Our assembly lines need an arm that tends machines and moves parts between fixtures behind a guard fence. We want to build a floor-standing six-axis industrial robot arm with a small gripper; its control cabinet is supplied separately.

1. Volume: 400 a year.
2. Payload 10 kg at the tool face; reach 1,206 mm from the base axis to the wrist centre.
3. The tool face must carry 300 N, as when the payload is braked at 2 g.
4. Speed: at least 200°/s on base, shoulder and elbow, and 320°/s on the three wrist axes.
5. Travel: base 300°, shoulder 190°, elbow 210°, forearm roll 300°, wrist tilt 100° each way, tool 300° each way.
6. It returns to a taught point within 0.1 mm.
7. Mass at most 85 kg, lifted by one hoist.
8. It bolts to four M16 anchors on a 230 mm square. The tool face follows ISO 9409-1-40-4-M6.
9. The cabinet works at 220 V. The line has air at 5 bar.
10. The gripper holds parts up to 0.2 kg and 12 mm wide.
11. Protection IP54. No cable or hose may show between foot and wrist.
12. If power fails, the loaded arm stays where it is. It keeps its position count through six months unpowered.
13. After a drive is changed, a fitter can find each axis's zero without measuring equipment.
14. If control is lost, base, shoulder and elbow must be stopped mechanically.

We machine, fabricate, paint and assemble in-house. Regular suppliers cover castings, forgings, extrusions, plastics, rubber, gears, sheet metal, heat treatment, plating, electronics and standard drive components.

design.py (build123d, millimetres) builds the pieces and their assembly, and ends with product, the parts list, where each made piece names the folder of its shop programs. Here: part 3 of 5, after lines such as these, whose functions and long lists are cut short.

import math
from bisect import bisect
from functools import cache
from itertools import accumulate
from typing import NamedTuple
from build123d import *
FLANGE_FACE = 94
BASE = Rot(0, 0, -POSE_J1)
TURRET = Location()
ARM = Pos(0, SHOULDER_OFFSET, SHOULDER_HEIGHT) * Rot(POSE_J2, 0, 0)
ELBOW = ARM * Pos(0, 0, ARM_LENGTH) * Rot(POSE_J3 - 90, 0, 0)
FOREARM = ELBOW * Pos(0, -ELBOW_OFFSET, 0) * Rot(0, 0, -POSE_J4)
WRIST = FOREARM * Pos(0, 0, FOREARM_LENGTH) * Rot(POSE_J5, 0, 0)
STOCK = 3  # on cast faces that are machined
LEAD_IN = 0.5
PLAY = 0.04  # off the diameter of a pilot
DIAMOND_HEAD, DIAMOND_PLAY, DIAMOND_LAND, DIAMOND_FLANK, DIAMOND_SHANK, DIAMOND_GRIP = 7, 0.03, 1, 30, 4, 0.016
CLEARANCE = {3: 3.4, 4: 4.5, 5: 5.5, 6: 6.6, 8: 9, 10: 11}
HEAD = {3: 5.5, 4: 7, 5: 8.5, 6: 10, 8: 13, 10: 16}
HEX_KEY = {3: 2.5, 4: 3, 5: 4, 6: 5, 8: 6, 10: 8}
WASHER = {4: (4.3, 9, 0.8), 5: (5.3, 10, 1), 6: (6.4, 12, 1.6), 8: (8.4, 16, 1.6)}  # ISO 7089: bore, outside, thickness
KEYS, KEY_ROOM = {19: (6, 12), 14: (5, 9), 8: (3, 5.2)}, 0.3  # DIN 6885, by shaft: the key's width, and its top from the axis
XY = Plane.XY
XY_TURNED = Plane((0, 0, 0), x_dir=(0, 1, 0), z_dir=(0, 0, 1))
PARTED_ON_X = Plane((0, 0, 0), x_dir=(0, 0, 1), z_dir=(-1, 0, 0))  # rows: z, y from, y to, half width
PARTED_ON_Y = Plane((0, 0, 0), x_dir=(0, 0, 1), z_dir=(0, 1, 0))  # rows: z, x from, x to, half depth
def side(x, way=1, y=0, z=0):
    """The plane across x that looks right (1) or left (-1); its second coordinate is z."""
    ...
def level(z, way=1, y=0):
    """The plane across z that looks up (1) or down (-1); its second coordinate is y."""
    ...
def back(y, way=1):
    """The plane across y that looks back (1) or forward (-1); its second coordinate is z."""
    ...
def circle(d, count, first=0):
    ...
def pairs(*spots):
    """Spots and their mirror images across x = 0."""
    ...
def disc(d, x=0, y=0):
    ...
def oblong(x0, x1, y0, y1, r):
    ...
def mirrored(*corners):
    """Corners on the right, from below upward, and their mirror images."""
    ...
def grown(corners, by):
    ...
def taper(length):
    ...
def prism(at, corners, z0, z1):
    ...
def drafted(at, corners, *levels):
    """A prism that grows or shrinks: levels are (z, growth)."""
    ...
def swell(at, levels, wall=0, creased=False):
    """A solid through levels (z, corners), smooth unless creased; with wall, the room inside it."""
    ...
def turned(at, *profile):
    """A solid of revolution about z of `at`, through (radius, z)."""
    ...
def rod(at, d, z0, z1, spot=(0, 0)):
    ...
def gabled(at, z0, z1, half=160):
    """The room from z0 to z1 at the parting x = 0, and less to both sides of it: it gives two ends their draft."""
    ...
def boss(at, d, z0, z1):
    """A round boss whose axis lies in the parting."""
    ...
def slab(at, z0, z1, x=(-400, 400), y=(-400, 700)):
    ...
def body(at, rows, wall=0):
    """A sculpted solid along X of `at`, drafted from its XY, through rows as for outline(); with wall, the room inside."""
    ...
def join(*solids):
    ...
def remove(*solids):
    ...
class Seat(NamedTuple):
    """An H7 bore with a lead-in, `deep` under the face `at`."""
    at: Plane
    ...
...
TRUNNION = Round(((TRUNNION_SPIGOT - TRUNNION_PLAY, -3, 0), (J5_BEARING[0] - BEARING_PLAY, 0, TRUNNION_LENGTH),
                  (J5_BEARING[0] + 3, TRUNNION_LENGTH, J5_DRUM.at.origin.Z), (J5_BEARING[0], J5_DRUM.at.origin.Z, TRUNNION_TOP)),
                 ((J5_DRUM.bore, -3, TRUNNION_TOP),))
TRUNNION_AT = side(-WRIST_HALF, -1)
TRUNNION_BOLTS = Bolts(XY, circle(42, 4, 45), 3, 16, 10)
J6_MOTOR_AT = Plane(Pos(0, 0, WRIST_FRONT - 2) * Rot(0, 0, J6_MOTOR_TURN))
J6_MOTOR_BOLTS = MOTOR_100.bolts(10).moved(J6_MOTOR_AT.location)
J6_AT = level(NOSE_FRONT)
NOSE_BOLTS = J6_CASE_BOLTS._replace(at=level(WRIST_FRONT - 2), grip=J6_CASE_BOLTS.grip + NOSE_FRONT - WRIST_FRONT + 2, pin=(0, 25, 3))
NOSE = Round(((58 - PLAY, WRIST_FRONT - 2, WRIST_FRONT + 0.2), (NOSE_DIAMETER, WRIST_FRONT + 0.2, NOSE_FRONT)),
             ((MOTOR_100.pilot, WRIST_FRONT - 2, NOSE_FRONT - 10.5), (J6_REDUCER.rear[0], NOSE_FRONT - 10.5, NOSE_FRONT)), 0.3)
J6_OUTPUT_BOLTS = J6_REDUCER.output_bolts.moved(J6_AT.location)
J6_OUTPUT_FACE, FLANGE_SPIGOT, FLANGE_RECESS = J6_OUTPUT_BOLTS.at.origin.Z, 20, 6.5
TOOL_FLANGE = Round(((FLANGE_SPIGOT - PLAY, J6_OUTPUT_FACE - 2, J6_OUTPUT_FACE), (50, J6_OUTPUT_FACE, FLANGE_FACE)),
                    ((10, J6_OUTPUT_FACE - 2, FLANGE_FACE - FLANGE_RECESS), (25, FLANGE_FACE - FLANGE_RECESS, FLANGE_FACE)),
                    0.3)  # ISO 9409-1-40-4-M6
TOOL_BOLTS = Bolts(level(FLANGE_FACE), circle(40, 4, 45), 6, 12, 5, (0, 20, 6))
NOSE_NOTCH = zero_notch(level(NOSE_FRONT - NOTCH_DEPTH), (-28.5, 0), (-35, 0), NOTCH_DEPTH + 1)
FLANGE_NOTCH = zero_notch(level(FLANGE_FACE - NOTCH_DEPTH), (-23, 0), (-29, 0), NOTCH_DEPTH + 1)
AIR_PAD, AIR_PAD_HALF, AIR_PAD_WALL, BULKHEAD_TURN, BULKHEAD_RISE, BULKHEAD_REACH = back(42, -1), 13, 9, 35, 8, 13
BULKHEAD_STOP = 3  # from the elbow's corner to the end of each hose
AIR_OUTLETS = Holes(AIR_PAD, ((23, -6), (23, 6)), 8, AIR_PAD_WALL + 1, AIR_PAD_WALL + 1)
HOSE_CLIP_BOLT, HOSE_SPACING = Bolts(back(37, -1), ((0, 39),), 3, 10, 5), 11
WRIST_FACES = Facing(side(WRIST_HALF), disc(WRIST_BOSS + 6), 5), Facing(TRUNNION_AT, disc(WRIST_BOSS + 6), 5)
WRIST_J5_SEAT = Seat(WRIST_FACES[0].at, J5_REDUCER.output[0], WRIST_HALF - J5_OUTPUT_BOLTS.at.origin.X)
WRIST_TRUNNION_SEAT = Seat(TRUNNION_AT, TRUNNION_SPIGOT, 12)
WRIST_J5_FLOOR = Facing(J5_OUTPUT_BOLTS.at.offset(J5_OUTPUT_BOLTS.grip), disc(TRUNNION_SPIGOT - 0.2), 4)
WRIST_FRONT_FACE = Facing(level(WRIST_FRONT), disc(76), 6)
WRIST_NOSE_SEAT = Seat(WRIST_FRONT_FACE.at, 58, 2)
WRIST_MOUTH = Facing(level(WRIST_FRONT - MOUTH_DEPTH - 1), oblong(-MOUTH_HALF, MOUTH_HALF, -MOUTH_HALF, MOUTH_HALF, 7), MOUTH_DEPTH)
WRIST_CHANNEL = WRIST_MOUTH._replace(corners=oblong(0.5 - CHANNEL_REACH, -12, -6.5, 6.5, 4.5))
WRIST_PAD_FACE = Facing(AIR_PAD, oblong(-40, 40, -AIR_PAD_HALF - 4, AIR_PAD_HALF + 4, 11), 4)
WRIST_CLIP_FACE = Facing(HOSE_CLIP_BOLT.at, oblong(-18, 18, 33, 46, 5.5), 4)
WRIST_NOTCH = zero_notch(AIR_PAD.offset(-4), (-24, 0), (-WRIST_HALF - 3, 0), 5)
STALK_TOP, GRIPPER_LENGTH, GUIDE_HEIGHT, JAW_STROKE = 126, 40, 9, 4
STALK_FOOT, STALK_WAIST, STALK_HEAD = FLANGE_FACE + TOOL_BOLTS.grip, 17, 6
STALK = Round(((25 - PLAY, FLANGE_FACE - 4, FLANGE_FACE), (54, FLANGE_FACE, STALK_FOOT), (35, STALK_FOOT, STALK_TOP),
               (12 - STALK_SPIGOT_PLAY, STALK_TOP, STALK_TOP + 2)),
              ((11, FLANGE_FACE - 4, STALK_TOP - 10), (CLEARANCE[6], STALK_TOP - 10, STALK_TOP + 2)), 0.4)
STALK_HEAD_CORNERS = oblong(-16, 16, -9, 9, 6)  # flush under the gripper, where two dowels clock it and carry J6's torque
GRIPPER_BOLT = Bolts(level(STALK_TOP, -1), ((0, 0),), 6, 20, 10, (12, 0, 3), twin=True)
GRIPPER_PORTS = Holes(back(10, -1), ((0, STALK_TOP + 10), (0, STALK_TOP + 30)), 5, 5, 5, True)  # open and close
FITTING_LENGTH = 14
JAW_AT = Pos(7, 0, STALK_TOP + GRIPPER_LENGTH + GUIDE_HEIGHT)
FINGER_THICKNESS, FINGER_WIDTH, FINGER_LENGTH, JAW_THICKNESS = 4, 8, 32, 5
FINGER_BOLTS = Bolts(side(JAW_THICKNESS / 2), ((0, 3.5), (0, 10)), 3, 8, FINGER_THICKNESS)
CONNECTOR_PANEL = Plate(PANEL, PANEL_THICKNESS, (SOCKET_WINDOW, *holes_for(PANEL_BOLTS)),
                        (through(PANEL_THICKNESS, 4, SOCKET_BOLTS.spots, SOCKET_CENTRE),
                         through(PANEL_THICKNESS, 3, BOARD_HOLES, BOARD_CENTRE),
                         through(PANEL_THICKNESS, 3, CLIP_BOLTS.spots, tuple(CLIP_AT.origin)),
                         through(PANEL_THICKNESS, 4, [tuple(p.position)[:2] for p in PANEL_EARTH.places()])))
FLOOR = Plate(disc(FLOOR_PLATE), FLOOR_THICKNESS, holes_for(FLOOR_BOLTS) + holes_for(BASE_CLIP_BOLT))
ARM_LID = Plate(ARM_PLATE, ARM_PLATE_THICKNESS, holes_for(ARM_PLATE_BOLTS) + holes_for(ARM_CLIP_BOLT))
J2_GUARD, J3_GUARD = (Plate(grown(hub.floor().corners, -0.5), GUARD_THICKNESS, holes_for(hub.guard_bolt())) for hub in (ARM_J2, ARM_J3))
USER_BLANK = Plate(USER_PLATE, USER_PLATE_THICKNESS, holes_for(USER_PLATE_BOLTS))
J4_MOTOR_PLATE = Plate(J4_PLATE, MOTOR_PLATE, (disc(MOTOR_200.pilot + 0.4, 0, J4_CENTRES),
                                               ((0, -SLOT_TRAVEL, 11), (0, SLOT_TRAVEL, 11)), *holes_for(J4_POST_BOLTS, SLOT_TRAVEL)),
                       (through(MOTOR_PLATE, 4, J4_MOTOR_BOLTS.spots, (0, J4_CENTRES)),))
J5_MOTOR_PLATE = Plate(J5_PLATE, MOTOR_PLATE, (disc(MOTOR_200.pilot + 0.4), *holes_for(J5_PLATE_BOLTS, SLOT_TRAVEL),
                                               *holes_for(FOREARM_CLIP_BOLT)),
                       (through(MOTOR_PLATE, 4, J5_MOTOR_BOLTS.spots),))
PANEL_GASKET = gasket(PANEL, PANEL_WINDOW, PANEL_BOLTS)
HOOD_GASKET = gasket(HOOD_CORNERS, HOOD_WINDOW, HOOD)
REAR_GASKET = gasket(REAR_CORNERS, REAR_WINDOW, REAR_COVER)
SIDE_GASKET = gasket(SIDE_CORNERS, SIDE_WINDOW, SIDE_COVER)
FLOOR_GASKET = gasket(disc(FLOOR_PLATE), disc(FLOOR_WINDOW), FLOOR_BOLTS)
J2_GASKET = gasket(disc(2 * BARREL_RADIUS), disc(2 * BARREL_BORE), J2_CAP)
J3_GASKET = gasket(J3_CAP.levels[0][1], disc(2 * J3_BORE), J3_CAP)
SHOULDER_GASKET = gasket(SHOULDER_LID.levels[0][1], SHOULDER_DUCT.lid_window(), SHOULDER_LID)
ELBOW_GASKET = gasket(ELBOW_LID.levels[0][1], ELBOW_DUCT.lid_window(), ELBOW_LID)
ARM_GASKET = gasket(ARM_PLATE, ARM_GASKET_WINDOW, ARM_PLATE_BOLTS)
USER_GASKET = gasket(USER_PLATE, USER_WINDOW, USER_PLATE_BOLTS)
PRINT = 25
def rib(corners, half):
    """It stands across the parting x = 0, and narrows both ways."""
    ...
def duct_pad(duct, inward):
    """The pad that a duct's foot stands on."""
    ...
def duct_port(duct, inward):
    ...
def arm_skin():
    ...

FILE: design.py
@cache
def arm_room():
    with BuildPart() as room:
        join(body(PARTED_ON_Y, ARM_ROWS, ARM_WALL))
        remove(prism(ARM_PLATE_SEAT, grown(ARM_PLATE, 4), -11, 10), rod(ARM_ZERO_HOLE.at, 16, -ARM_ZERO_HOLE.deep - 4, 0, ZERO_PIN_SPOT))
        for hub in (ARM_J2, ARM_J3):
            at, floor, mouth, r = side(0, 1, 0, hub.z), hub.floor().at.origin.X - 2, hub.seal[1] / 2 - 5, hub.d / 2 - ARM_WALL - 1
            remove(rod(at, hub.d - 6, floor + 0.5, 0), rod(at, hub.seal[1] + 12, hub.left - 5, hub.left + 11.5))
            join(turned(at, (0, hub.left - PRINT - 2), (mouth, hub.left - PRINT), (mouth, hub.left + 12), (r - 3, hub.left + 12),
                        (r, hub.left + 15), (r, floor - 3),
                        (r - 3, floor), (0, floor)))
        join(prism(ARM_PLATE_SEAT, ARM_WINDOW, -16, PRINT))
    return room.part


def make_lower_arm():
    with BuildPart() as arm:
        join(arm_skin())
        remove(arm_room())
        for hub in (ARM_J2, ARM_J3):
            machine(*hub.faces(), hub.floor(), *hub.seats(), hub.bolts().cleared(), hub.pin_hole(), *hub.grease_way(),
                    hub.guard_stud().tapped())
        machine(*J2_STOP.mouths(), *J2_STOP.sockets(), J2_STOP.bolts().tapped(J2_EAR_FLOOR), ARM_ZERO_NOTCH)
        machine(ARM_PLATE_RECESS, ARM_PLATE_BOLTS.tapped(), ARM_EARTH.tapped(), ARM_ZERO_HOLE)
    return arm.part


def pad(top, z, half):
    """A strip for the user's fittings, on a link's back."""
    y = top.origin.Y
    return rib(oblong(y - 2.5, y + 16, z - 7, z + 7, 2.5), half)


@cache
def elbow_skin():
    left, right = ELBOW_LEFT - STOCK, ELBOW_RIGHT + STOCK
    with BuildPart() as skin:
        join(body(PARTED_ON_X, ELBOW_ROWS))
        add(gabled(XY, -100, J4_FACE + STOCK - 0.1), mode=Mode.INTERSECT)
        remove(drafted(Plane(REAR_SEAT.location * side(0).location), oblong(-120, 200, 5, 160, 10), (-80, taper(80)),
                       (0, 0), (80, taper(80))))
        join(turned(side(0), (0, left), (J3_BARREL - 1, left), (J3_BARREL + 1.5, 0), (J3_BARREL, right), (0, right)))
        join(duct_pad(ELBOW_DUCT, 60),
             drafted(J3_STOP.at, ((0, J3_BARREL, J3_STOP_BOSS / 2), (0, 100, J3_STOP_BOSS / 2)), (-40, taper(40)), (STOCK - 0.5, 0)))
        join(*(pad(ELBOW_PAD_TOP, z, ELBOW_PAD_HALF) for z, _ in ELBOW_PADS))
    return skin.part


@cache
def elbow_room():
    with BuildPart() as room:
        join(body(PARTED_ON_X, ELBOW_ROWS, ELBOW_WALL))
        remove(slab(REAR_SEAT, -13, 200), slab(J4_AT, -J4_FLANGE_THICKNESS - 16, 50), slab(ELBOW_PAD_TOP, -14, 20, y=(55, 128)))
        join(prism(REAR_SEAT, REAR_WINDOW, -18, PRINT))
        remove(prism(side(0), J3_BOSS, -100, J3_MOTOR_FACE + 2.5))
        remove(rod(side(0), 2 * J3_BARREL, -100, J3_CASE_FACE + ELBOW_WALL))  # the collar round the reducer's recess
        remove(*(ELBOW_DUCT.place * rod(side(ELBOW_DUCT.foot, -1), 16, -19, 5, spot) for spot in ELBOW_DUCT.spots))
        remove(*(ELBOW_DUCT.place * rod(side(ELBOW_DUCT.foot, -1), 12, -12, 5, spot) for spot in ELBOW_DUCT.bolts().pin_spots()))
        remove(rod(J3_STOP.at, J3_STOP_BOSS - 2, -J3_STOP.deep - J3_STOP_FLOOR, 5, J3_STOP.spots[0]))
        join(prism(J4_AT, J4_WINDOW, -32, PRINT))
        bore, pilot, floor = ELBOW_MOTOR_SEAT.d / 2 - STOCK, ELBOW_J3_SEAT.d / 2 - STOCK, J3_CASE_FACE + ELBOW_J3_SEAT.deep - STOCK
        join(turned(side(0), (0, ELBOW_LEFT - PRINT), (51, ELBOW_LEFT - PRINT), (52, J3_CASE_FACE - STOCK), (pilot, J3_CASE_FACE - STOCK),
                    (pilot, floor), (bore, floor),
                    (bore, J3_MOTOR_FACE + 2), (J3_BORE + 1, J3_MOTOR_FACE + 2), (J3_BORE, ELBOW_RIGHT),
                    (J3_BORE - 0.5, ELBOW_RIGHT + PRINT), (0, ELBOW_RIGHT + PRINT)))
        join(duct_port(ELBOW_DUCT, 32))
    return room.part


def make_elbow():
    with BuildPart() as elbow:
        join(elbow_skin())
        remove(elbow_room())
        machine(ELBOW_LEFT_FACE, ELBOW_CASE_FACE, ELBOW_J3_SEAT, J3_CASE_BOLTS.tapped(), ELBOW_DUCT.pad_face(), *ELBOW_DUCT.pad_holes())
        machine(ELBOW_BUFFER_FACE, *J3_STOP.mouths(), *J3_STOP.sockets(), J3_STOP.bolts().tapped(J3_STOP_FLOOR), ELBOW_J3_NOTCH)
        machine(ELBOW_CAP_FACE, ELBOW_MOTOR_FACE, ELBOW_MOTOR_SEAT, J3_MOTOR_BOLTS.tapped(), J3_CAP.bolts(J3_CAP_SEAT).tapped())
        machine(ELBOW_FRONT_FACE, ELBOW_J4_RECESS, J4_FLANGE_BOLTS.moved(J4_AT.location).tapped(), ELBOW_J4_NOTCH)
        machine(ELBOW_REAR_FACE, REAR_COVER.bolts(REAR_SEAT).tapped(), ELBOW_PAD_FACE, ELBOW_PAD_HOLES, J3_GREASE_INLET)
    return elbow.part


def relief(corners, depth=70):
    """A notch right through a piece that is parted on y; it widens both ways, for draft."""
    return drafted(back(0), corners, (-depth, taper(depth)), (0, 0), (depth, taper(depth)))


@cache
def forearm_skin():
    cheek = CHEEK_OUTSIDE + 4
    with BuildPart() as skin:
        join(body(PARTED_ON_Y, FOREARM_ROWS))
        add(gabled(XY_TURNED, FOREARM_ROOT - STOCK + 0.1, FOREARM_ROWS[-1][0] - 0.1), mode=Mode.INTERSECT)
        remove(relief(oblong(cheek, 100, COVER_START + 4, 620, 4)), relief(oblong(-100, -cheek, COVER_START + 4, 620, 4)),
               relief(oblong(-FORK_HALF, FORK_HALF, CROTCH, 640, 26)))
        top = FOREARM_PAD_TOP.origin.Y
        join(*(drafted(back(top), oblong(-26, 26, rows[0] - 5.5, rows[-1] + 5.5, 5), (-8, 0.5), (2, 0)) for rows in FOREARM_PADS))
    return skin.part


@cache
def forearm_room():
    floor = FOREARM_FLOOR.at.origin.Z + 2.5
    with BuildPart() as room:
        join(body(PARTED_ON_Y, FOREARM_ROWS[:5], FOREARM_WALL))
        add(prism(back(0), oblong(-35, 32, floor, CROTCH - 7, 3), -70, 70), mode=Mode.INTERSECT)
        remove(slab(FOREARM_PAD_TOP, -11.5, 10, y=(260, 334)))
        join(prism(COVER_SEATS[1], oblong(-31, 31, floor + 6.5, COUPLING_Z - BRIDGE_HALF, 12), -16, PRINT),
             prism(COVER_SEATS[1], oblong(-31, 31, COUPLING_Z + BRIDGE_HALF, CROTCH - 14, 6), -16, PRINT))
        join(prism(COVER_SEATS[0], oblong(-31, 31, floor + 6.5, J5_MOTOR_Z - 66, 12), -19, PRINT))
        join(prism(J5_MOTOR_AT, mirrored((25.5, -27, 6), (25.5, 36, 6), (0, 42, 7)), -16, PRINT))
        join(rod(XY, PLUG_HOLE, CROTCH - 12, CROTCH + 45))
        join(rod(XY, FOREARM_CABLE_HOLE - 5, FOREARM_ROOT - PRINT, floor + 5), rod(XY, J4_REDUCER.front[0] - 4, FOREARM_ROOT - PRINT - 1,
                FOREARM_ROOT + 9))
    return room.part

def make_forearm():
    with BuildPart() as forearm:
        join(forearm_skin())
        remove(forearm_room())
        machine(FOREARM_ROOT_FACE, FOREARM_CASE_ROOM, FOREARM_J4_SEAT, FOREARM_SLEEVE_HOLE, FOREARM_FLOOR)
        machine(J4_OUTPUT_BOLTS.cleared(), J4_OUTPUT_BOLTS.pin_hole(True), FOREARM_J4_NOTCH)
        machine(*FOREARM_SIDE_FACES, *(SIDE_COVER.bolts(seat).tapped() for seat in COVER_SEATS))
        machine(FOREARM_PLATE_RECESS, FOREARM_PLATE_THREADS, FOREARM_J5_RECESS, FOREARM_J5_SEAT, J5_CASE_BOLTS.tapped(8))
        machine(FOREARM_COIL_RECESS, COIL_CLIP_BOLT.tapped())
        machine(FOREARM_BEARING_SEAT, FOREARM_TRUNNION_HOLE, HOLDER_BOLTS.tapped(), FOREARM_PAD_FACE, FOREARM_PAD_HOLES, FOREARM_J5_NOTCH)
    return forearm.part


@cache
def wrist_skin():
    with BuildPart() as skin:
        join(body(PARTED_ON_Y, WRIST_ROWS), boss(side(0), WRIST_BOSS, -WRIST_HALF - 2.2, WRIST_HALF + 2.2))
        add(gabled(XY_TURNED, WRIST_ROWS[0][0] + 0.1, WRIST_FRONT + STOCK - 0.1), mode=Mode.INTERSECT)
        top, half = AIR_PAD.origin.Y + 2.5, WRIST_HALF - 1.3
        join(drafted(back(0, -1), oblong(-half, half, -AIR_PAD_HALF, AIR_PAD_HALF, 4), (top - 30, taper(30)), (top, 0)))
        top, z = HOSE_CLIP_BOLT.at.origin.Y + 2, HOSE_CLIP_BOLT.spots[0][1]
        join(drafted(back(0, -1), oblong(-10, 10, z - 5, z + 5, 3), (top - 10, taper(10)), (top, 0)))
    return skin.part


@cache
def wrist_room():
    with BuildPart() as room:
        join(body(PARTED_ON_Y, WRIST_ROWS, WRIST_WALL))
        front, mouth = WRIST_FRONT - MOUTH_DEPTH, MOUTH_HALF - 2
        add(prism(back(0), oblong(-POCKET_HALF, POCKET_HALF, -45, front - 2, 5), -50, 50), mode=Mode.INTERSECT)
        join(prism(XY, oblong(-POCKET_HALF - 0.2, POCKET_HALF + 0.2, -POCKET_HALF, POCKET_HALF, 9), -21, front),
             prism(XY, oblong(-mouth, mouth, -mouth, mouth, 7), front - 5, WRIST_FRONT + PRINT))
        join(prism(XY, oblong(-CHANNEL_REACH, -15, -8.5, 8.5, 4), -27, front - 0.5))
        join(prism(back(0, -1), oblong(17, CHANNEL_REACH - 0.5, -10.5, 10.5, 3), 0, AIR_PAD.origin.Y - AIR_PAD_WALL))  # way for the hoses
        join(rod(side(0, -1), 25, 15, WRIST_HALF + PRINT))
    return room.part


def make_wrist():
    with BuildPart() as wrist:
        join(wrist_skin())
        remove(wrist_room())
        machine(*WRIST_FACES, WRIST_J5_SEAT, J5_OUTPUT_BOLTS.cleared(), J5_OUTPUT_BOLTS.pin_hole(True), WRIST_TRUNNION_SEAT, WRIST_J5_FLOOR,
                TRUNNION_BOLTS.moved(TRUNNION_AT.location).tapped(11))
        machine(WRIST_FRONT_FACE, WRIST_NOSE_SEAT, WRIST_MOUTH, WRIST_CHANNEL, NOSE_BOLTS.tapped(), NOSE_BOLTS.pin_hole())
        machine(WRIST_PAD_FACE, WRIST_CLIP_FACE, AIR_OUTLETS, HOSE_CLIP_BOLT.tapped(), WRIST_NOTCH)
    return wrist.part


def duct_notch(duct, by=0):
    flare = ((duct.bevel, 0), (80, (80 - duct.bevel) * math.tan(math.radians(DUCT_BEVEL)))) if duct.bevel else ((80, 0),)
    return swell(back(0), [(-y, grown(oblong(duct.hub - DUCT_GAP, 50, -150, duct.notch + more, 20), by + taper(y)))
                           for y, more in ((-80, 0), (0, 0), *flare)[::-1]], creased=True)


@cache
def duct_skin(duct):
    with BuildPart() as skin:
        join(swell(side(duct.foot, -1), duct.levels))
        add(gabled(side(duct.foot, -1), duct.levels[0][0] + 0.1, duct.levels[-1][0] - 0.1), mode=Mode.INTERSECT)
        remove(duct_notch(duct))
        join(boss(side(0), duct.spigot() + 2 * STOCK, duct.hub - 10, duct.spigot_end() + 2.5))
        drum = duct.drum()
        join(boss(side(duct.spigot_end()), 2 * (drum.radius + STOCK), 0, drum.length + 2.5))
    return skin.part


@cache
def duct_room(duct):
    with BuildPart() as room:
        join(swell(side(duct.foot, -1), duct.levels, DUCT_WALL))
        remove(duct_notch(duct, DUCT_WALL + 2.5), slab(side(duct.foot), -DUCT_FOOT, 50), slab(duct.lid_seat(), -DUCT_RIM, 50))
        remove(*(rod(side(duct.foot, -1), 18, -5, 150, spot) for spot in duct.spots), *(rod(duct.lid_seat(), 10, -11, 0, spot)
                for spot in duct.lid.spots))
        remove(*(rod(side(duct.foot, -1), 12, -5, 11, spot) for spot in duct.bolts().pin_spots()))
        if duct is SHOULDER_DUCT:
            remove(rod(SHOULDER_USER_HOLE.at, 12, -24, 0))
        join(prism(duct.lid_seat(), duct.lid_window(), -12, PRINT))
        drum, mouth = duct.drum(), duct.seal[0] / 2 - 7
        end = duct.spigot_end() + drum.length + PRINT
        join(turned(side(0), (0, duct.hub - 16), (mouth, duct.hub - 16), (mouth, duct.hub - 6), (drum.bore / 2, duct.spigot_end() - 2),
                    (drum.bore / 2, end), (0, end)))
        join(rod(side(0, 1, 0, duct.port[1]), 2 * duct.port[2], duct.foot - 14, duct.foot + PRINT))
        join(rod(side(0, 1, 0, duct.port[1]), 2 * (duct.port[2] + RUBBER_BEAD) + 1, duct.foot - 15, duct.foot - 8))  # for the grommet's bead
    return room.part


def duct_body(duct, *holes):
    with BuildPart() as part:
        join(duct_skin(duct))
        remove(duct_room(duct))
        end, r, drum = duct.spigot_end(), duct.spigot() / 2, duct.drum()
        remove(turned(side(0), (drum.radius + 1, end), (r - LEAD_IN, end), (r, end - LEAD_IN), (r, duct.hub - 1), (r + 6, duct.hub - 1),
                      (r + 6, end + 6), (drum.radius + 1, end + 6)))
        machine(drum.end_face(), drum, drum.window(), drum.tie_hole())
        machine(duct.foot_face(), duct.bolts().cleared(), duct.bolts().twin_hole(), duct.bolts().pin_slot())
        machine(duct.lid_face(), duct.bolts().sunk(duct.levels[-2][0]), duct.lid.bolts(duct.lid_seat()).tapped(), *holes)
    return part.part


def make_shoulder_duct():
    return duct_body(SHOULDER_DUCT, SHOULDER_USER_HOLE)


def make_elbow_duct():
    return duct_body(ELBOW_DUCT, ELBOW_DUCT.drum().lip_end())


# ================================================================ moulded covers
def pan(cover, *openings):
    with BuildPart() as part:
        join(cover.skin())
        remove(cover.room())
        remove(*cover.pins(), *openings)
    return part.part


def rear_cover_openings():
    return [drafted(XY, USER_WINDOW, (REAR_TOP - 4, 0.2), (REAR_TOP, 0)), *(rod(XY, CLEARANCE[3], REAR_TOP - 4, REAR_TOP, spot)
            for spot in USER_PLATE_BOLTS.spots)]


def make_hood():
    return pan(HOOD)


def make_j2_cap():
    return pan(J2_CAP)


def make_j3_cap():
    return pan(J3_CAP)


def make_shoulder_lid():
    return pan(SHOULDER_LID)


def make_elbow_lid():
    return pan(ELBOW_LID)


def make_rear_cover():
    return pan(REAR_COVER, *rear_cover_openings())


def make_side_cover():
    return pan(SIDE_COVER)


def make_belt_cover():
    return pan(BELT_COVER)


# ================================================================ turned and milled pieces
def tooth_gaps(teeth, z0, z1):
    """What the hob takes from a blank: involute flanks at 20 degrees, a tooth on +x."""
    pitch = MODULE * teeth / 2
    base, root, tip = pitch * math.cos(math.radians(20)), pitch - 1.25 * MODULE, pitch + MODULE + 0.3
    involute = lambda r: math.sqrt(max(r * r / (base * base) - 1, 0)) - math.acos(min(base / r, 1))
    half = lambda r: (math.pi * MODULE / 2 + BACKLASH) / (2 * pitch) + involute(r) - involute(pitch)
    spot = lambda r, way: Vector(r * math.cos(half(r)), way * r * math.sin(half(r)), z0)
    radii = [root + (tip - root) * k / 6 for k in range(7)]
    flanks = [Edge.make_spline([spot(r, way) for r in radii]) for way in (1, -1)]
    gap = Solid.extrude(Face(Wire([*flanks, *(Edge.make_line(spot(r, 1), spot(r, -1)) for r in (root, tip))])), (0, 0, z1 - z0))
    return [Rot(0, 0, 360 * (k + 0.5) / teeth) * gap for k in range(teeth)]


def make_gear_case():
    with BuildPart() as case:
        join(GEAR_CASE.solid())
        machine(CASE_MOTOR_SEAT, CASE_PINION_ROOM, J1_MOTOR_HOLES, TURRET_BOLTS.cleared(), TURRET_BOLTS.pin_hole(True),
                BRACKET_BOLTS.moved(BRACKET_PLACE).tapped(), J1_CASE_BOLTS.tapped())
        machine(CASE_GREASE_PORT, CASE_GREASE_RISE, CASE_CROSS_WAY)
    return case.part


def keyway(hub):
    """Through a turned piece, toward +x."""
    (bore, z0, z1), = hub.inside
    width, top = KEYS[bore]
    return slab(XY, z0, z1, (0, top + KEY_ROOM), (-width / 2, width / 2))


def make_pinion():
    with BuildPart() as pinion:
        join(PINION.solid())
        remove(*tooth_gaps(PINION_TEETH, 0, PINION_WIDTH), keyway(PINION))
        machine(PINION_SET_SCREW)
    return pinion.part


def make_centre_gear():
    with BuildPart() as gear:
        join(CENTRE_GEAR.solid())
        remove(*tooth_gaps(CENTRE_TEETH, 0, GEAR_WIDTH))
        machine(CENTRE_GEAR_BOLTS.drilled(GEAR_WIDTH), CENTRE_GEAR_BOLTS.sunk(GEAR_WIDTH))
    return gear.part


def make_cable_tube():
    with BuildPart() as tube:
        join(CABLE_TUBE.solid())
        machine(TUBE_BOLTS.drilled(TUBE_BOLTS.grip))
    return tube.part


def make_stop_pin():
    with BuildPart() as pin:
        join(STOP_PIN.solid())
    return pin.part


def make_j3_stop_pin():
    with BuildPart() as pin:
        join(J3_STOP_PIN.solid())
    return pin.part


def make_harness_bracket():
    thick, outer = BRACKET_THICKNESS, BRACKET_RADIUS + BRACKET_THICKNESS
    with BuildPart() as bracket:
        with BuildSketch(Plane.YZ) as section:
            Polygon((-BRACKET_FOOT, 0), (0, 0), (0, BRACKET_HEIGHT), (-thick, BRACKET_HEIGHT), (-thick, thick), (-BRACKET_FOOT, thick),
                    align=None)
            fillet(section.vertices().sort_by_distance((0, 0, 0))[0], outer)
            fillet(section.vertices().sort_by_distance((-thick, thick, 0))[0], BRACKET_RADIUS)
        extrude(amount=BRACKET_HALF, both=True)
        fillet(bracket.edges().filter_by(Axis.Y).group_by(Axis.Z)[-1] + bracket.edges().filter_by(Axis.Z).group_by(Axis.Y)[0], outer)
        machine(BRACKET_BOLTS.cleared(), TURRET_CLIP_BOLT.cleared())
    return bracket.part


def make_zero_block():
    bolts = ZERO_BLOCK_BOLTS._replace(at=XY)
    with BuildPart() as block:
        join(prism(XY, ZERO_BLOCK, 0, ZERO_BLOCK_HEIGHT))
        chamfer(block.edges().group_by(Axis.Z)[-1], 2)
        machine(bolts.drilled(ZERO_BLOCK_HEIGHT), *ZERO_BLOCK_POCKETS, bolts.twin_hole(), bolts.pin_slot(), ZERO_BLOCK_GAUGE)
    return block.part


J4_FLANGE_SEAT = Seat(XY, J4_REDUCER.rear[0], J4_FLANGE_THICKNESS + 0.5)
J4_FLANGE_HOLES = (J4_FLANGE_BOLTS.drilled(J4_FLANGE_THICKNESS), J4_FLANGE_BOLTS.sunk(J4_FLANGE_THICKNESS),
                   J4_CASE_BOLTS.tapped(J4_FLANGE_THICKNESS), J4_POST_BOLTS._replace(at=XY).tapped(J4_FLANGE_THICKNESS))


def make_j4_flange():
    with BuildPart() as flange:
        join(prism(XY, J4_FLANGE, -J4_FLANGE_THICKNESS, 0))
        machine(J4_FLANGE_SEAT, *J4_FLANGE_HOLES)
    return flange.part


def make_post():
    with BuildPart() as post:
        join(POST.solid())
    return post.part


def make_j4_sleeve():
    with BuildPart() as sleeve:
        join(J4_SLEEVE.solid())
    return sleeve.part


def belt_grooves(teeth, tip):
    r = GROOVE_WIDTH / 2
    foot = tip / 2 - GROOVE_DEPTH + r
    groove = prism(XY, ((0, foot, r), (0, foot + 2, r)), PULLEY_FLANGE, PULLEY_LENGTH)
    return [Rot(0, 0, 360 * k / teeth) * groove for k in range(teeth)]


def keyed_pulley(blank, set_screw):
    with BuildPart() as pulley:
        join(blank.solid())
        remove(*belt_grooves(SMALL_TEETH, SMALL_TIP), keyway(blank))
        machine(set_screw)
    return pulley.part


def make_small_pulley():
    return keyed_pulley(SMALL_PULLEY, PULLEY_SET_SCREW)


def make_j5_pulley():
    return keyed_pulley(J5_PULLEY, J5_SET_SCREW)


def make_large_pulley():
    with BuildPart() as pulley:
        join(LARGE_PULLEY.solid())
        remove(*belt_grooves(LARGE_TEETH, LARGE_TIP))
        machine(PULLEY_BOLTS.drilled(PULLEY_LENGTH))
    return pulley.part


def make_trunnion():
    with BuildPart() as trunnion:
        join(TRUNNION.solid())
        machine(J5_DRUM.tie_hole(), TRUNNION_BOLTS.drilled(TRUNNION_TOP), TRUNNION_BOLTS.sunk(TRUNNION_TOP), J5_DRUM, J5_DRUM.window())
    return trunnion.part


NOSE_HOLES = NOSE_BOLTS.cleared()._replace(deep=NOSE_FRONT - WRIST_FRONT + 3)


def make_nose():
    with BuildPart() as nose:
        join(NOSE.solid())
        machine(NOSE_HOLES, NOSE_BOLTS.pin_hole(True), J6_MOTOR_BOLTS.tapped(), NOSE_NOTCH)
    return nose.part


TOOL_FLANGE_HOLES = J6_OUTPUT_BOLTS.drilled(FLANGE_FACE - J6_OUTPUT_FACE), J6_OUTPUT_BOLTS.sunk(FLANGE_FACE - J6_OUTPUT_FACE), \
    TOOL_BOLTS.tapped(FLANGE_FACE - J6_OUTPUT_FACE), TOOL_BOLTS.pin_hole()
STALK_HOLES = TOOL_BOLTS.cleared(), TOOL_BOLTS.pin_hole(True)


def make_tool_flange():
    with BuildPart() as flange:
        join(TOOL_FLANGE.solid())
        machine(*TOOL_FLANGE_HOLES, FLANGE_NOTCH)
    return flange.part

def make_stalk():
    with BuildPart() as stalk:
        join(STALK.solid())
        under, rim = STALK_TOP - STALK_HEAD, STALK.outside[2][0] / 2 + 1
        remove(turned(XY, (STALK_WAIST / 2, STALK_FOOT), (rim, STALK_FOOT), (rim, under), (STALK_WAIST / 2, under)))
        remove(rod(XY, 2 * rim, under - 1, STALK_TOP).cut(prism(XY, STALK_HEAD_CORNERS, under - 1, STALK_TOP)))
        machine(*STALK_HOLES, GRIPPER_BOLT.twin_hole(), GRIPPER_BOLT.pin_slot())
    return stalk.part


JAW_POST = 14
FINGER_FACE = JAW_STROKE - JAW_AT.position.X
FINGER_OUTLINE = ((JAW_THICKNESS / 2, 0), (JAW_THICKNESS / 2 + FINGER_THICKNESS, 0), (JAW_THICKNESS / 2 + FINGER_THICKNESS, 20),
                  (FINGER_FACE + 3, FINGER_LENGTH),
                  (FINGER_FACE, FINGER_LENGTH), (FINGER_FACE, JAW_POST + 3), (JAW_THICKNESS / 2, JAW_POST + 3))
FINGER_ROOT_RADIUS = 2.2


def make_finger():
    with BuildPart() as finger:
        with BuildSketch(Plane.XZ) as section:
            Polygon(*FINGER_OUTLINE, align=None)
            fillet(section.vertices().sort_by_distance((*FINGER_OUTLINE[-1], 0))[0], FINGER_ROOT_RADIUS)
        extrude(amount=FINGER_WIDTH / 2, both=True)
        machine(FINGER_BOLTS.drilled(FINGER_THICKNESS))
    return finger.part


def flat(plate):
    with BuildPart() as part:
        join(prism(XY, plate.outline, 0, plate.thickness))
        remove(*(prism(XY, opening, 0, plate.thickness) for opening in plate.openings))
        machine(*plate.threads)
    return part.part


def make_connector_panel():
    return flat(CONNECTOR_PANEL)


def make_floor_plate():
    return flat(FLOOR)


def make_arm_plate():
    return flat(ARM_LID)


def make_j2_coil_guard():
    return flat(J2_GUARD)


def make_j3_coil_guard():
    return flat(J3_GUARD)


def make_user_plate():
    return flat(USER_BLANK)


def make_j4_motor_plate():
    return flat(J4_MOTOR_PLATE)


def make_j5_motor_plate():
    return flat(J5_MOTOR_PLATE)


def make_panel_gasket():
    return flat(PANEL_GASKET)


def make_hood_gasket():
    return flat(HOOD_GASKET)


def make_rear_gasket():
    return flat(REAR_GASKET)


def make_side_gasket():
    return flat(SIDE_GASKET)


def make_floor_gasket():
    return flat(FLOOR_GASKET)


def make_j2_gasket():
    return flat(J2_GASKET)


def make_j3_gasket():
    return flat(J3_GASKET)


def make_shoulder_gasket():
    return flat(SHOULDER_GASKET)


def make_elbow_gasket():
    return flat(ELBOW_GASKET)


def make_arm_gasket():
    return flat(ARM_GASKET)


def make_user_gasket():
    return flat(USER_GASKET)


def make_battery_board():
    with BuildPart() as board:
        with BuildSketch():
            Rectangle(*BOARD_SIZE)
            with Locations(*BOARD_HOLES):
                Circle(1.6, mode=Mode.SUBTRACT)
        extrude(amount=BOARD_THICKNESS)
    return board.part


# ================================================================ bought pieces
def hexagon(across, z0, z1):
    return Solid.extrude(Face(Wire.make_polygon([(x, y, z0) for x, y in circle(across / math.cos(math.pi / 6), 6)])), (0, 0, z1 - z0))


@cache
def make_screw(size, length):
    r, head, tip = size / 2, HEAD[size] / 2, min(0.12 * size, 0.6)
    with BuildPart() as screw:
        join(turned(XY, (0, -length), (r - tip, -length), (r, tip - length), (r, 0), (head, 0), (head, 0.9 * size),
                    (0.9 * head, size), (0, size)))
        remove(hexagon(HEX_KEY[size], 0.45 * size, size))
    return screw.part


@cache
def make_set_screw(size, length):
    r = size / 2
    with BuildPart() as screw:
        join(turned(XY, (0, -length), (0.76 * r, -length), (r, 0.24 * r - length), (r, 0), (0, 0)))
        remove(hexagon(r, -0.4 * length, 0))
    return screw.part


def make_nut():
    with BuildPart() as nut:
        join(hexagon(5.5, 0, 2.4), turned(XY, (0, 2.4), (2.6, 2.4), (2.2, 4), (0, 4)))
        remove(rod(XY, 3, 0, 4))
    return nut.part


@cache
def make_dowel(d):
    with BuildPart() as dowel:
        join(Round(((d, 0, 2 * d),), (), d / 10).solid())
    return dowel.part


def make_diamond_pin(d):
    """Its shoulder lies in the joint face. The head is relieved to two lands: they clock along x, and leave y, toward the pilot, free."""
    r, slope = (d - DIAMOND_PLAY) / 2, math.tan(math.radians(DIAMOND_FLANK))
    tip = math.sqrt(r ** 2 - (DIAMOND_LAND / 2) ** 2) + DIAMOND_LAND / 2 / slope
    shank, chamfer, end = (DIAMOND_SHANK + DIAMOND_GRIP) / 2, d / 10, d - DIAMOND_HEAD
    with BuildPart() as pin:
        with BuildSketch(level(end)):
            Polygon((tip, 0), (0, tip * slope), (-tip, 0), (0, -tip * slope), align=None)
        extrude(amount=DIAMOND_HEAD)
        add(turned(XY, (0, end), (r - chamfer, end), (r, end + chamfer), (r, d), (0, d)), mode=Mode.INTERSECT)
        join(turned(XY, (0, d), (shank, d), (shank, 2 * d - chamfer), (shank - chamfer, 2 * d), (0, 2 * d)))
    return pin.part


@cache
def make_washer(size):
    bore, outside, thickness = WASHER[size]
    with BuildPart() as washer:
        Cylinder(outside / 2, thickness, align=(Align.CENTER, Align.CENTER, Align.MIN))
        Hole(bore / 2)
    return washer.part


def make_stop_sleeve():
    with BuildPart() as sleeve:
        join(STOP_SLEEVE.solid())
    return sleeve.part


def make_buffer():
    with BuildPart() as buffer:
        join(BUFFER_SLEEVE.solid())
    return buffer.part


def make_tube_bush():
    with BuildPart() as bush:
        join(TUBE_BUSH.solid())
    return bush.part


def make_wear_sleeve(duct):
    length = duct.seal[2]
    with BuildPart() as sleeve:
        join(Round(((duct.seal[0], 0, length),), ((duct.spigot() - SLEEVE_GRIP, 0, length),), 0.3).solid())
    return sleeve.part


def make_eye_bolt():
    with BuildPart() as eye:
        join(rod(XY, EYE_BOLT.size, -EYE_BOLT.length, 0), turned(XY, (0, 0), (10, 0), (10, 3), (6, 7), (0, 7)))
        join(Solid.make_torus(14, 4, side(0, 1, 0, 19)))
    return eye.part


def make_o_ring(bore):
    with BuildPart() as ring:
        Torus((bore + O_RING_CORD) / 2 + 0.1, O_RING_CORD / 2)
    return ring.part


def make_lip_seal(shaft, bore, width):
    r, out = shaft / 2, bore / 2
    with BuildPart() as seal:
        join(turned(XY, (r + 0.5, 0), (out, 0), (out, width), (out - 1.5, width), (out - 1.5, 1.5), (r + 2.5, 1.5), (r + 2, width - 1),
                    (r + 0.6, width - 1), (r - 0.1, width - 3)))
    return seal.part


def make_v_ring():
    """It rides on the turret's neck, and its lip runs on the base."""
    r = NECK_RADIUS
    with BuildPart() as ring:
        join(turned(level(V_RING_FOOT), (r - 0.3, 3.5), (r + 5.5, -0.1), (r + 6.5, -0.1), (r + 2, 3.8), (r + 6, 4.5),
                    (r + 6, 8), (r - 0.3, 8)))
    return ring.part


def make_blanking_plug():
    r = PLUG_HOLE / 2
    with BuildPart() as plug:
        join(turned(XY, (0, -10), (r - 1, -10), (r + RUBBER_BEAD, -8), (r + RUBBER_BEAD, -7), (r + RUBBER_GRIP, -7), (r + RUBBER_GRIP, 0),
                    (r - 4, 0), (r - 4, -6), (0, -6)))
    return plug.part


def make_grommet(hole, bundle):
    r, bore = hole / 2, bundle / 2
    with BuildPart() as grommet:
        join(turned(XY, (bore + 1, 0), (r + RUBBER_GRIP, 0), (r + RUBBER_GRIP, 8), (r + RUBBER_BEAD, 8), (r - 1, 10.5), (bore + 1, 10.5),
                    (bore, 8), (bore, 2)))
    return grommet.part


def make_cable_tie(drum):
    """Round a drum's wall and the ribbons on it; its head lies in the bore."""
    inner, outer, low, high = drum.bore / 2 - 0.05, drum.radius + drum.pack[1], drum.length - drum.pack[0], drum.length
    loop = ((inner + 0.1, low + 0.1, 0.1), (outer - 2, low + 2, 2), (outer - 2, high - 2, 2), (inner + 0.1, high - 0.1, 0.1))
    with BuildPart() as tie:
        join(prism(back(0), grown(loop, TIE_THICKNESS), -TIE_WIDTH / 2, TIE_WIDTH / 2),
             slab(XY, high - 1 - TIE_HEAD, high - 1, (inner - TIE_HEAD, inner - 0.5), (-TIE_HEAD / 2, TIE_HEAD / 2)))
        remove(prism(back(0), loop, -TIE_WIDTH, TIE_WIDTH))
    return tie.part


def make_p_clip():
    """Its screw stands at the origin, and its eye toward -x."""
    r, half = WRIST_BUNDLE / 2 + P_CLIP_STRAP, P_CLIP_WIDTH / 2
    with BuildPart() as clip:
        join(slab(XY, 0, COIL_CLIP_BOLT.grip, (-P_CLIP_REACH, half), (-half, half)), rod(back(0), 2 * r, -half, half, (-P_CLIP_REACH, r)))
        remove(rod(back(0), WRIST_BUNDLE, -half, half, (-P_CLIP_REACH, r)))
        machine(COIL_CLIP_BOLT._replace(at=XY).cleared())
    return clip.part


def coupling(d, end, end_length):
    half, (waist, width) = COUPLING_LENGTH / 2, COUPLING_WAIST
    return Round(((end, -half, end_length - half), (d, end_length - half, -width / 2), (waist, -width / 2, width / 2),
                  (d, width / 2, half - end_length), (end, half - end_length, half)), (), 0.3).solid()


def make_lead_connector(d):
    with BuildPart() as connector:
        join(coupling(d, d - 3.5, 4))
    return connector.part


def make_hose_union():
    half = COUPLING_LENGTH / 2
    with BuildPart() as union:
        join(coupling(UNION, 8, 2))
        remove(rod(XY, HOSE_BORE + 0.5, -half, half), *(rod(XY, HOSE, way * UNION_STOP, way * half) for way in (1, -1)))
    return union.part


def make_coupling_holder():
    (waist, width), half, end = COUPLING_WAIST, COUPLING_ROW[-1] + 4.5, HOLDER_BOLTS.spots[1][1] + 4
    near = width / 2 - 0.2
    with BuildPart() as holder:
        join(prism(HOLDER_AT, oblong(-half, half, -end, end, 2), 0, HOLDER_BOLTS.grip),
             *(slab(Plane(place), -near, near, (1 - COUPLING_LIFT, 0), (-2.5, 2.5)) for place in COUPLING_PLACES),
             *(rod(Plane(place), waist + 2.6, -near, near) for place in COUPLING_PLACES))
        remove(*(rod(Plane(place), waist + 0.1, -width, width) for place in COUPLING_PLACES),
               *(slab(Plane(place), -width, width, (-waist, 0), (0.4 - waist / 2, waist / 2 - 0.4)) for place in COUPLING_PLACES))
        machine(HOLDER_BOLTS.cleared())
    return holder.part


def make_bulkhead_elbow():
    """Its swivelling mouth looks along +x."""
    mouth = side(0, 1, 0, BULKHEAD_RISE)
    with BuildPart() as elbow:
        join(rod(XY, AIR_OUTLETS.d, -AIR_PAD_WALL, 0), rod(XY, 10, 0, 3), hexagon(8, 3, BULKHEAD_RISE + 5),
             rod(mouth, 7.6, 0, BULKHEAD_REACH))
        remove(rod(XY, HOSE_BORE + 0.5, 0, BULKHEAD_RISE + 2), rod(XY, HOSE, -AIR_PAD_WALL, BULKHEAD_RISE - BULKHEAD_STOP),
               rod(mouth, HOSE_BORE + 0.3, 0, BULKHEAD_REACH), rod(mouth, HOSE, BULKHEAD_STOP, BULKHEAD_REACH))
    return elbow.part


def make_hose_clip():
    with BuildPart() as clip:
        join(prism(XY, oblong(-9.5, 9.5, -4, 4, 1.5), 0, HOSE_CLIP_BOLT.grip))
        remove(*(prism(back(0), ((x, 0, HOSE / 2), (x, HOSE / 2, HOSE / 2)), -5, 5) for x in (-HOSE_SPACING / 2, HOSE_SPACING / 2)),
               rod(XY, CLEARANCE[HOSE_CLIP_BOLT.size], 0, HOSE_CLIP_BOLT.grip))
    return clip.part


HARNESS_CLIP_THREAD = Holes(XY, ((0, 0),), 4, 10, 10, True)


def make_harness_clip(bundle, depth):
    ring = Plane((0, 0, -depth), z_dir=(0, 1, 0))
    with BuildPart() as clip:
        join(slab(XY, -depth, 0, (-6, 6), (-6, 6)), rod(ring, bundle + 5, -7, 7))
        remove(rod(ring, bundle, -8, 8), slab(XY, -2 * depth, -depth, (-2, 2), (-8, 8)))
        machine(HARNESS_CLIP_THREAD)
    return clip.part


def bearing_ring(inner):
    bore, outside, width = J5_BEARING
    seat, play = (bore / 2, -0.02) if inner else (outside / 2, 0.02)
    race = (bore + outside) / 4 + 0.6 + play
    land, edge = race - 1.2, 2 - play
    with BuildPart() as ring:
        join(turned(XY, (seat, 0), (land, 0), (land, edge), (race, edge), (race, width - edge), (land, width - edge),
                    (land, width), (seat, width)))
    return ring.part


def make_bearing_inner():
    return bearing_ring(True)


def make_bearing_outer():
    return bearing_ring(False)


def make_belt(tip, centres, width):
    """Round a pulley of the diameter `tip` at the origin and a small one along +y."""
    wheels = (0, 0, tip / 2), (0, centres, SMALL_TIP / 2)
    with BuildPart() as belt:
        join(prism(XY, grown(wheels, BELT_BACK), 0, width))
        remove(prism(XY, wheels, 0, width))
    return belt.part


def o_ring_groove(at, d):
    width, deep = O_RING_GROOVE
    return turned(at, (d / 2, 0), (d / 2 + width, 0), (d / 2 + width, deep), (d / 2, deep))


def motor_section(motor, z0, z1, relieved=True):
    half, head = motor.frame / 2, HEAD[motor.screw] / 2 + 0.8
    with BuildPart() as section:
        join(slab(XY, z0, z1, (-half, half), (-half, half)))
        add(rod(XY, motor.bolt_circle + 2 * motor.screw, z0, z1), mode=Mode.INTERSECT)
        if relieved:
            remove(*(prism(XY, ((x, y, head), (1.3 * x, 1.3 * y, 2 * head)), z0, z1) for x, y in motor.bolts(0).spots))
    return section.part


def encoder_diameter(motor):
    return max(0.75 * motor.frame, 37)


def plug_foot(motor, encoder):
    return (encoder_diameter(motor) if encoder else motor.frame) / 2


def plug_spot(motor, encoder):
    """The middle of the power plug or of the encoder plug, or the mouth of that lead's outlet."""
    brake, cover = motor.joints()
    if motor.leads:
        return Vector(OUTLET_SPACING / (-2 if encoder else 2), (motor.frame - LEAD_OUTLET) / 2 + motor.plug, cover if encoder else cover + 2)
    return Vector(0, plug_foot(motor, encoder) + motor.plug / 2, (cover - motor.length) / 2 if encoder else (brake + cover) / 2)


def motor_plug(motor, encoder):
    x, y, z = plug_spot(motor, encoder)
    if motor.leads:
        return prism(XY, ((x, plug_foot(motor, encoder) + 1.5, LEAD_OUTLET / 2), (x, y, LEAD_OUTLET / 2)), z - OUTLET_LENGTH, z)
    section = disc(ENCODER_PLUG if encoder else POWER_PLUG, 0, z) if motor.round_plugs else oblong(-7, 7, z - 8, z + 8, 2)
    return prism(back(y, -1), section, -motor.plug / 2 - 2, motor.plug / 2)


def make_stator(motor):
    brake = motor.joints()[0]
    with BuildPart() as stator:
        join(motor_section(motor, -motor.flange, 0, False), motor_section(motor, brake, -motor.flange), rod(XY, motor.pilot - PLAY, 0, 2.5))
        remove(rod(XY, motor.shaft + 0.06, brake, 3), rod(XY, motor.frame / 2 + 1, brake + 4, -motor.flange - 4))
        machine(motor.bolts(0).cleared(0.1))
        if motor.frame == 80:
            remove(o_ring_groove(level(0, -1), motor.pilot))
    return stator.part


def shaft_seat(d, z0, z1, play=0):
    """A shaft end with its key toward +y, or the bore that takes it."""
    width, top = KEYS[d]
    with BuildPart() as seat:
        join(rod(XY, d + play, z0, z1), slab(XY, z0, z1, (-(width + play) / 2, (width + play) / 2), (0, top + KEY_ROOM * (play > 0))))
    return seat.part


def make_rotor(motor):
    brake, cover = motor.joints()
    with BuildPart() as rotor:
        join(rod(XY, motor.shaft - 0.02, brake, 3.5), shaft_seat(motor.shaft, 3.5, motor.shaft_length, -0.02),
             rod(XY, 8, cover - 12, brake))
        join(rod(XY, motor.frame / 2, brake + 4.1, -motor.flange - 4.1))  # magnets
        join(rod(XY, 0.6 * motor.frame, brake - 7, brake - 4), rod(XY, 28, cover - 9, cover - 8))  # brake disc, code disc
    return rotor.part


def make_brake(motor):
    brake, cover = motor.joints()
    with BuildPart() as part:
        join(motor_section(motor, cover, brake), motor_plug(motor, False))
        remove(rod(XY, 9, cover, brake), rod(XY, 0.6 * motor.frame + 1, brake - 7.2, brake - 3.8),
               rod(XY, motor.shaft + 1, brake - 1, brake))
    return part.part


def make_encoder(motor):
    cover, r = motor.joints()[1], encoder_diameter(motor) / 2
    with BuildPart() as encoder:
        join(turned(XY, (0, -motor.length), (r - 3, -motor.length), (r, 3 - motor.length), (r, cover), (0, cover)), motor_plug(motor, True))
        remove(rod(XY, 9, cover - 13, cover), rod(XY, 31, cover - 11, cover - 6))
    return encoder.part


def reducer_cam(reducer):
    """The eccentric or wave generator: its diameter, and from where to where it reaches."""
    d = reducer.shaft[0] + 16 if reducer.grease_port and not reducer.hollow else (reducer.shaft[0] + reducer.rear[0]) / 2
    return d, -0.7 * reducer.depth(), -0.2 * reducer.depth()


def make_reducer_case(reducer):
    (front, high), (rear, deep), out = reducer.front, reducer.rear, reducer.output[0]
    cam, low, top = reducer_cam(reducer)
    on_rear = reducer.case_bolts.at.z_dir.Z < 0
    with BuildPart() as case:
        join(Round(((rear - PLAY * (not on_rear), -deep, 0), (front - PLAY * on_rear, 0, high))).solid())
        if reducer.tail:
            r, deep = reducer.tail[0] / 2, reducer.depth()
            join(turned(XY, (0, -deep), (r - 2, -deep), (r, 2 - deep), (r, -1), (0, -1)))
        remove(rod(XY, out + 0.1, 1.45, high), rod(XY, out + 3.1, 2.95, 5.05), rod(XY, reducer.shaft[0] + 0.1, -deep, 2),
               rod(XY, cam + 0.1, low - 0.05, top + 0.05))
        machine(reducer.case_bolts.cleared(), reducer.case_bolts.sunk(deep if on_rear else high))
        if reducer.o_ring:
            remove(o_ring_groove(XY, rear))
        if reducer.grease_port:  # the grease's way past the cycloid discs
            ring = max(cam + GREASE_WAY + 2, 2 * abs(reducer.grease_port[0]))
            remove(rod(XY, ring + GREASE_WAY + 2, max(-3, top / 2), 2), *(rod(XY, GREASE_WAY, -deep, 0, spot) for spot in circle(ring, 3)))
    return case.part


def output_holes(reducer):
    holes = [reducer.output_bolts.tapped()]
    holes += [TUBE_BOLTS.moved(J1_AT.location.inverse()).tapped()] * (reducer is J1_REDUCER)
    return [h._replace(deep=h.thread, flat=True) for h in holes]


def make_reducer_output(reducer):
    d, face = reducer.output
    with BuildPart() as output:
        join(Round(((d - PLAY, 1.5, 3), (d + 3, 3, 5), (d - PLAY, 5, face)), (), 0.4).solid())
        machine(*output_holes(reducer), *([reducer.output_bolts.pin_hole()] if reducer.output_bolts.pin else []))
        if reducer.hollow:
            remove(rod(XY, reducer.hollow, 0, face))
        if reducer.grease_port:
            remove(rod(XY, GREASE_WAY, 0, face, reducer.grease_port))
        if reducer is J1_REDUCER:
            remove(o_ring_groove(level(face, -1), reducer.hollow))
        if reducer is J4_REDUCER:
            remove(rod(XY, J4_SLEEVE.outside[1][0] + 0.1, J4_SLEEVE.outside[1][1], face))
        if reducer is J6_REDUCER:
            remove(rod(XY, FLANGE_SPIGOT, face - 2.5, face))
    return output.part


GEAR_COLLAR = Holes(level(CASE_FOOT - GEAR_FOOT, -1), CENTRE_GEAR_BOLTS.spots, 4, 6.5, 6.5, True)

PULLEY_THREADS = Holes(PULLEY_SEAT, PULLEY_BOLTS.spots, PULLEY_BOLTS.size, 6.5, 6.5, True)


def make_reducer_input(reducer, motor=None):
    """With a motor, it is bored for that motor's shaft; without, it carries a pulley or a gear."""
    d, reach = reducer.shaft
    with BuildPart() as shaft:
        join(rod(XY, d - 0.02, -reducer.depth() - 0.5, 1), rod(XY, *reducer_cam(reducer)))
        if motor:
            join(rod(XY, d - 0.02, -reach, -reducer.rear[1]))
            remove(shaft_seat(motor.shaft, -reach, min(motor.shaft_length - reach - 3, -1), 0.02))
        elif reducer is J1_REDUCER:
            join(rod(XY, d - 0.02, -reach, -reducer.rear[1]), rod(GEAR_COLLAR.at, 76, -GEAR_COLLAR.deep, 0))
            machine(GEAR_COLLAR)
        elif reducer is J4_REDUCER:
            join(rod(XY, d - 0.02, -reach, -reducer.rear[1]))
            machine(PULLEY_THREADS)
        else:
            join(shaft_seat(d, -reach, -reducer.depth() - 0.5, -0.02))
        if reducer.hollow:
            remove(rod(XY, reducer.hollow, -reach, 1))
    return shaft.part


def make_socket():
    with BuildPart() as socket:
        join(prism(XY, oblong(-21.5, 21.5, -56.5, 56.5, 4), 0, SOCKET_BOLTS.grip),
             prism(XY, oblong(-21, 21, -46, 46, 5), SOCKET_BOLTS.grip, 28))
        join(prism(XY, oblong(-17, 17, -40, 40, 3), -20, 0), *(rod(back(0), 8, -52 * way, -46 * way, (0, 17)) for way in (1, -1)))
        remove(prism(XY, oblong(-18, 18, -43, 43, 3), 14, 28))
        join(*(rod(XY, 2.5, 14, 24, (x, y)) for x in (-10, 0, 10) for y in range(-32, 33, 8)))
        machine(SOCKET_BOLTS._replace(at=XY).cleared(0.1))
    return socket.part


def make_spacer(height, stud_length):
    with BuildPart() as spacer:
        join(hexagon(5.5, 0, height), rod(XY, 3, -stud_length, 0))
        remove(rod(XY, 3, height - SPACER_THREAD, height))
    return spacer.part


def make_cell():
    with BuildPart() as cell:
        join(Round(((CELL, -CELL_LENGTH / 2, CELL_LENGTH / 2),), (), 1).solid())
    return cell.part


CELL_PLACES = [Pos(x, 0, CELL / 2 + 2) * Rot(90, 0, 0) for x in (-CELL_OFFSET, CELL_OFFSET)]


def make_cell_clip():
    with BuildPart() as clip:
        join(slab(XY, 0, CLIP_BOLTS.grip, (-20, 20), (-22, 22)), slab(XY, 0, CELL / 2 + 3, (-20, 20), (-10, 10)))
        remove(*(rod(Plane(place), CELL, -30, 30) for place in CELL_PLACES))
        machine(CLIP_BOLTS._replace(at=XY).cleared(0.1))
    return clip.part


def make_earth_lug():
    with BuildPart() as lug:
        join(prism(XY, ((0, 0, 4), (11, 0, 2.5)), 0, PANEL_EARTH.grip), rod(side(0, 1, 0, 2), 4, 7, 14))
        remove(rod(XY, 4.3, 0, 2))
    return lug.part


GRIPPER_THREAD = Holes(level(STALK_TOP + 2.5, -1), ((0, 0),), 6, 9, 9, True)


def jaw_slide(play, x0, x1):
    """The T of a jaw, in the jaw's frame."""
    return [slab(XY, -6 - play, -3 + play, (x0, x1), (-5 - play, 5 + play)), slab(XY, -3, 0.2, (x0, x1), (-3 - play, 3 + play))]


JAW_PLACES = JAW_AT, Rot(0, 0, 180) * JAW_AT
JAW_OPENING, GUIDE_PINS = 3, pairs((12, 0))


def make_gripper_body():
    top = STALK_TOP + GRIPPER_LENGTH
    with BuildPart() as part:
        join(prism(XY, oblong(-17, 17, -10, 10, 3), STALK_TOP, top))
        remove(rod(XY, 12, STALK_TOP, STALK_TOP + 2.5))  # pilot
        remove(*(slab(XY, STALK_TOP, top, (x - 1.5, x + 1.5), (y - 2, y + 2)) for x in (-10, 10) for y in (-10, 10)))  # switch grooves
        remove(*(rod(XY, 4, top - 5, top, spot) for spot in GUIDE_PINS))
        machine(GRIPPER_THREAD, GRIPPER_PORTS, GRIPPER_BOLT.pin_hole())
    return part.part


def make_air_fitting():
    with BuildPart() as fitting:
        join(rod(XY, GRIPPER_PORTS.d, -3.5, 0), hexagon(8, 0, 5), rod(XY, 7.6, 5, FITTING_LENGTH))
        remove(rod(XY, HOSE_BORE, -3.5, 2), rod(XY, HOSE, 2, FITTING_LENGTH))
    return fitting.part


def make_gripper_guide():
    top = STALK_TOP + GRIPPER_LENGTH
    with BuildPart() as part:
        join(slab(XY, top, top + GUIDE_HEIGHT, (-21, 21), (-8, 8)), *(rod(XY, 4.02, top - 4.5, top, spot) for spot in GUIDE_PINS))
        remove(*(place * s for place in JAW_PLACES for s in jaw_slide(0.04, -JAW_THICKNESS / 2 - JAW_STROKE,
                JAW_THICKNESS / 2 + JAW_OPENING)))
    return part.part


def make_jaw():
    half = JAW_THICKNESS / 2
    with BuildPart() as jaw:
        join(*jaw_slide(0, -half, half), slab(XY, 0.2, JAW_POST, (-half, half), (-FINGER_WIDTH / 2, FINGER_WIDTH / 2)))
        machine(FINGER_BOLTS.tapped(JAW_THICKNESS))
    return jaw.part

# ================================================================ where things stand
J1_UNIT, J2_UNIT, J3_UNIT = TURRET * J1_AT.location, TURRET * J2_AT.location, ELBOW * J3_AT.location
J4_UNIT, J5_UNIT, J6_UNIT = ELBOW * J4_AT.location, FOREARM * J5_AT.location, WRIST * J6_AT.location
J1_MOTOR, J2_MOTOR, J3_MOTOR = TURRET * J1_MOTOR_AT.location, TURRET * J2_MOTOR_AT.location, ELBOW * J3_MOTOR_AT.location
J4_MOTOR, J5_MOTOR, J6_MOTOR = J4_UNIT * J4_MOTOR_AT.location, FOREARM * J5_MOTOR_AT.location, WRIST * J6_MOTOR_AT.location
GEAR_TURN = 90 + 90 / CENTRE_TEETH  # brings a tooth into the pinion's gap
CENTRE_GEAR_PLACE = Pos(0, 0, GEAR_FOOT) * Rot(0, 0, -GEAR_TURN)
PINION_PLACE = Pos(0, -J1_MOTOR_OFFSET, GEAR_FOOT - 1)
PANEL_PLACE = BASE * PANEL_AT.location
REAR_PLACE = ELBOW * REAR_COVER.place(REAR_SEAT)
SHOULDER_DUCT_PLACE, ELBOW_DUCT_PLACE = TURRET * SHOULDER_DUCT.place, ELBOW * ELBOW_DUCT.place
TRUNNION_PLACE = WRIST * TRUNNION_AT.location
BEARING_PLACE = FOREARM * FOREARM_BEARING_SEAT.at.offset(-FOREARM_BEARING_SEAT.deep).location
TURNED_OVER = Rot(0, 180, 0)
LARGE_PULLEY_PLACE = J4_UNIT * PULLEY_SEAT.location
SMALL_PULLEY_PLACES = [frame * Pos(0, 0, z) * Rot(0, 0, 90)
                       for frame, z in ((J4_MOTOR, J4_BELT_FOOT - PULLEY_FLANGE - J4_PLATE_AT.origin.Z),
                                        (J5_MOTOR, J5_BELT_FOOT - PULLEY_FLANGE - J5_PLATE_FACE),
                                        (J5_UNIT, J5_AT.origin.X - J5_BELT_FOOT - J5_PULLEY_LENGTH))]
SET_SCREW_PLACES = [place * back(MOTOR_200.shaft / 2 + 6, -1).location * Pos(*hole.spots[0])  # their tips bear on the shafts
                    for place, hole in zip(SMALL_PULLEY_PLACES, (PULLEY_SET_SCREW, J5_SET_SCREW, J5_SET_SCREW))]
# Inlet and outlet of J1, J2 and J3, all on the outside: fresh grease goes in on one side of a reducer and drives the old out on the other.
# The second plug only closes the gear case's cross way.
GREASE_PLUG_PLACES = [frame * hole.at.offset(-sunk).location
                      for frame, hole, sunk in ((BASE, J1_GREASE_INLET, 0.5), (TURRET, CASE_CROSS_WAY, 0.5), (TURRET, J1_GREASE_OUTLET, 4),
                                                (TURRET, J2_GREASE_INLET, 1), (ARM, ARM_J2.grease_way()[1], 0.5), (ELBOW, J3_GREASE_INLET, 2))]
HUB_PLUG_PLACE = ARM * ARM_J3.grease_way()[1].at.offset(-0.5).location  # J3's outlet
STOP_PIN_PLACES = [frame * place for frame, stop in ((BASE, J1_STOP), (ARM, J2_STOP)) for place in stop.bolts().feet()]
J3_PIN_PLACE = ELBOW * J3_STOP.bolts().feet()[0]
BUFFER_PLACES = [*(place * Pos(0, 0, STOP_LENGTH) for place in STOP_PIN_PLACES[1:]), J3_PIN_PLACE * Pos(0, 0, J3_PIN_LENGTH)]
TUBE_BUSH_PLACES = [level(TUBE_FOOT, -1).location, level(CABLE_TUBE.inside[0][2]).location]
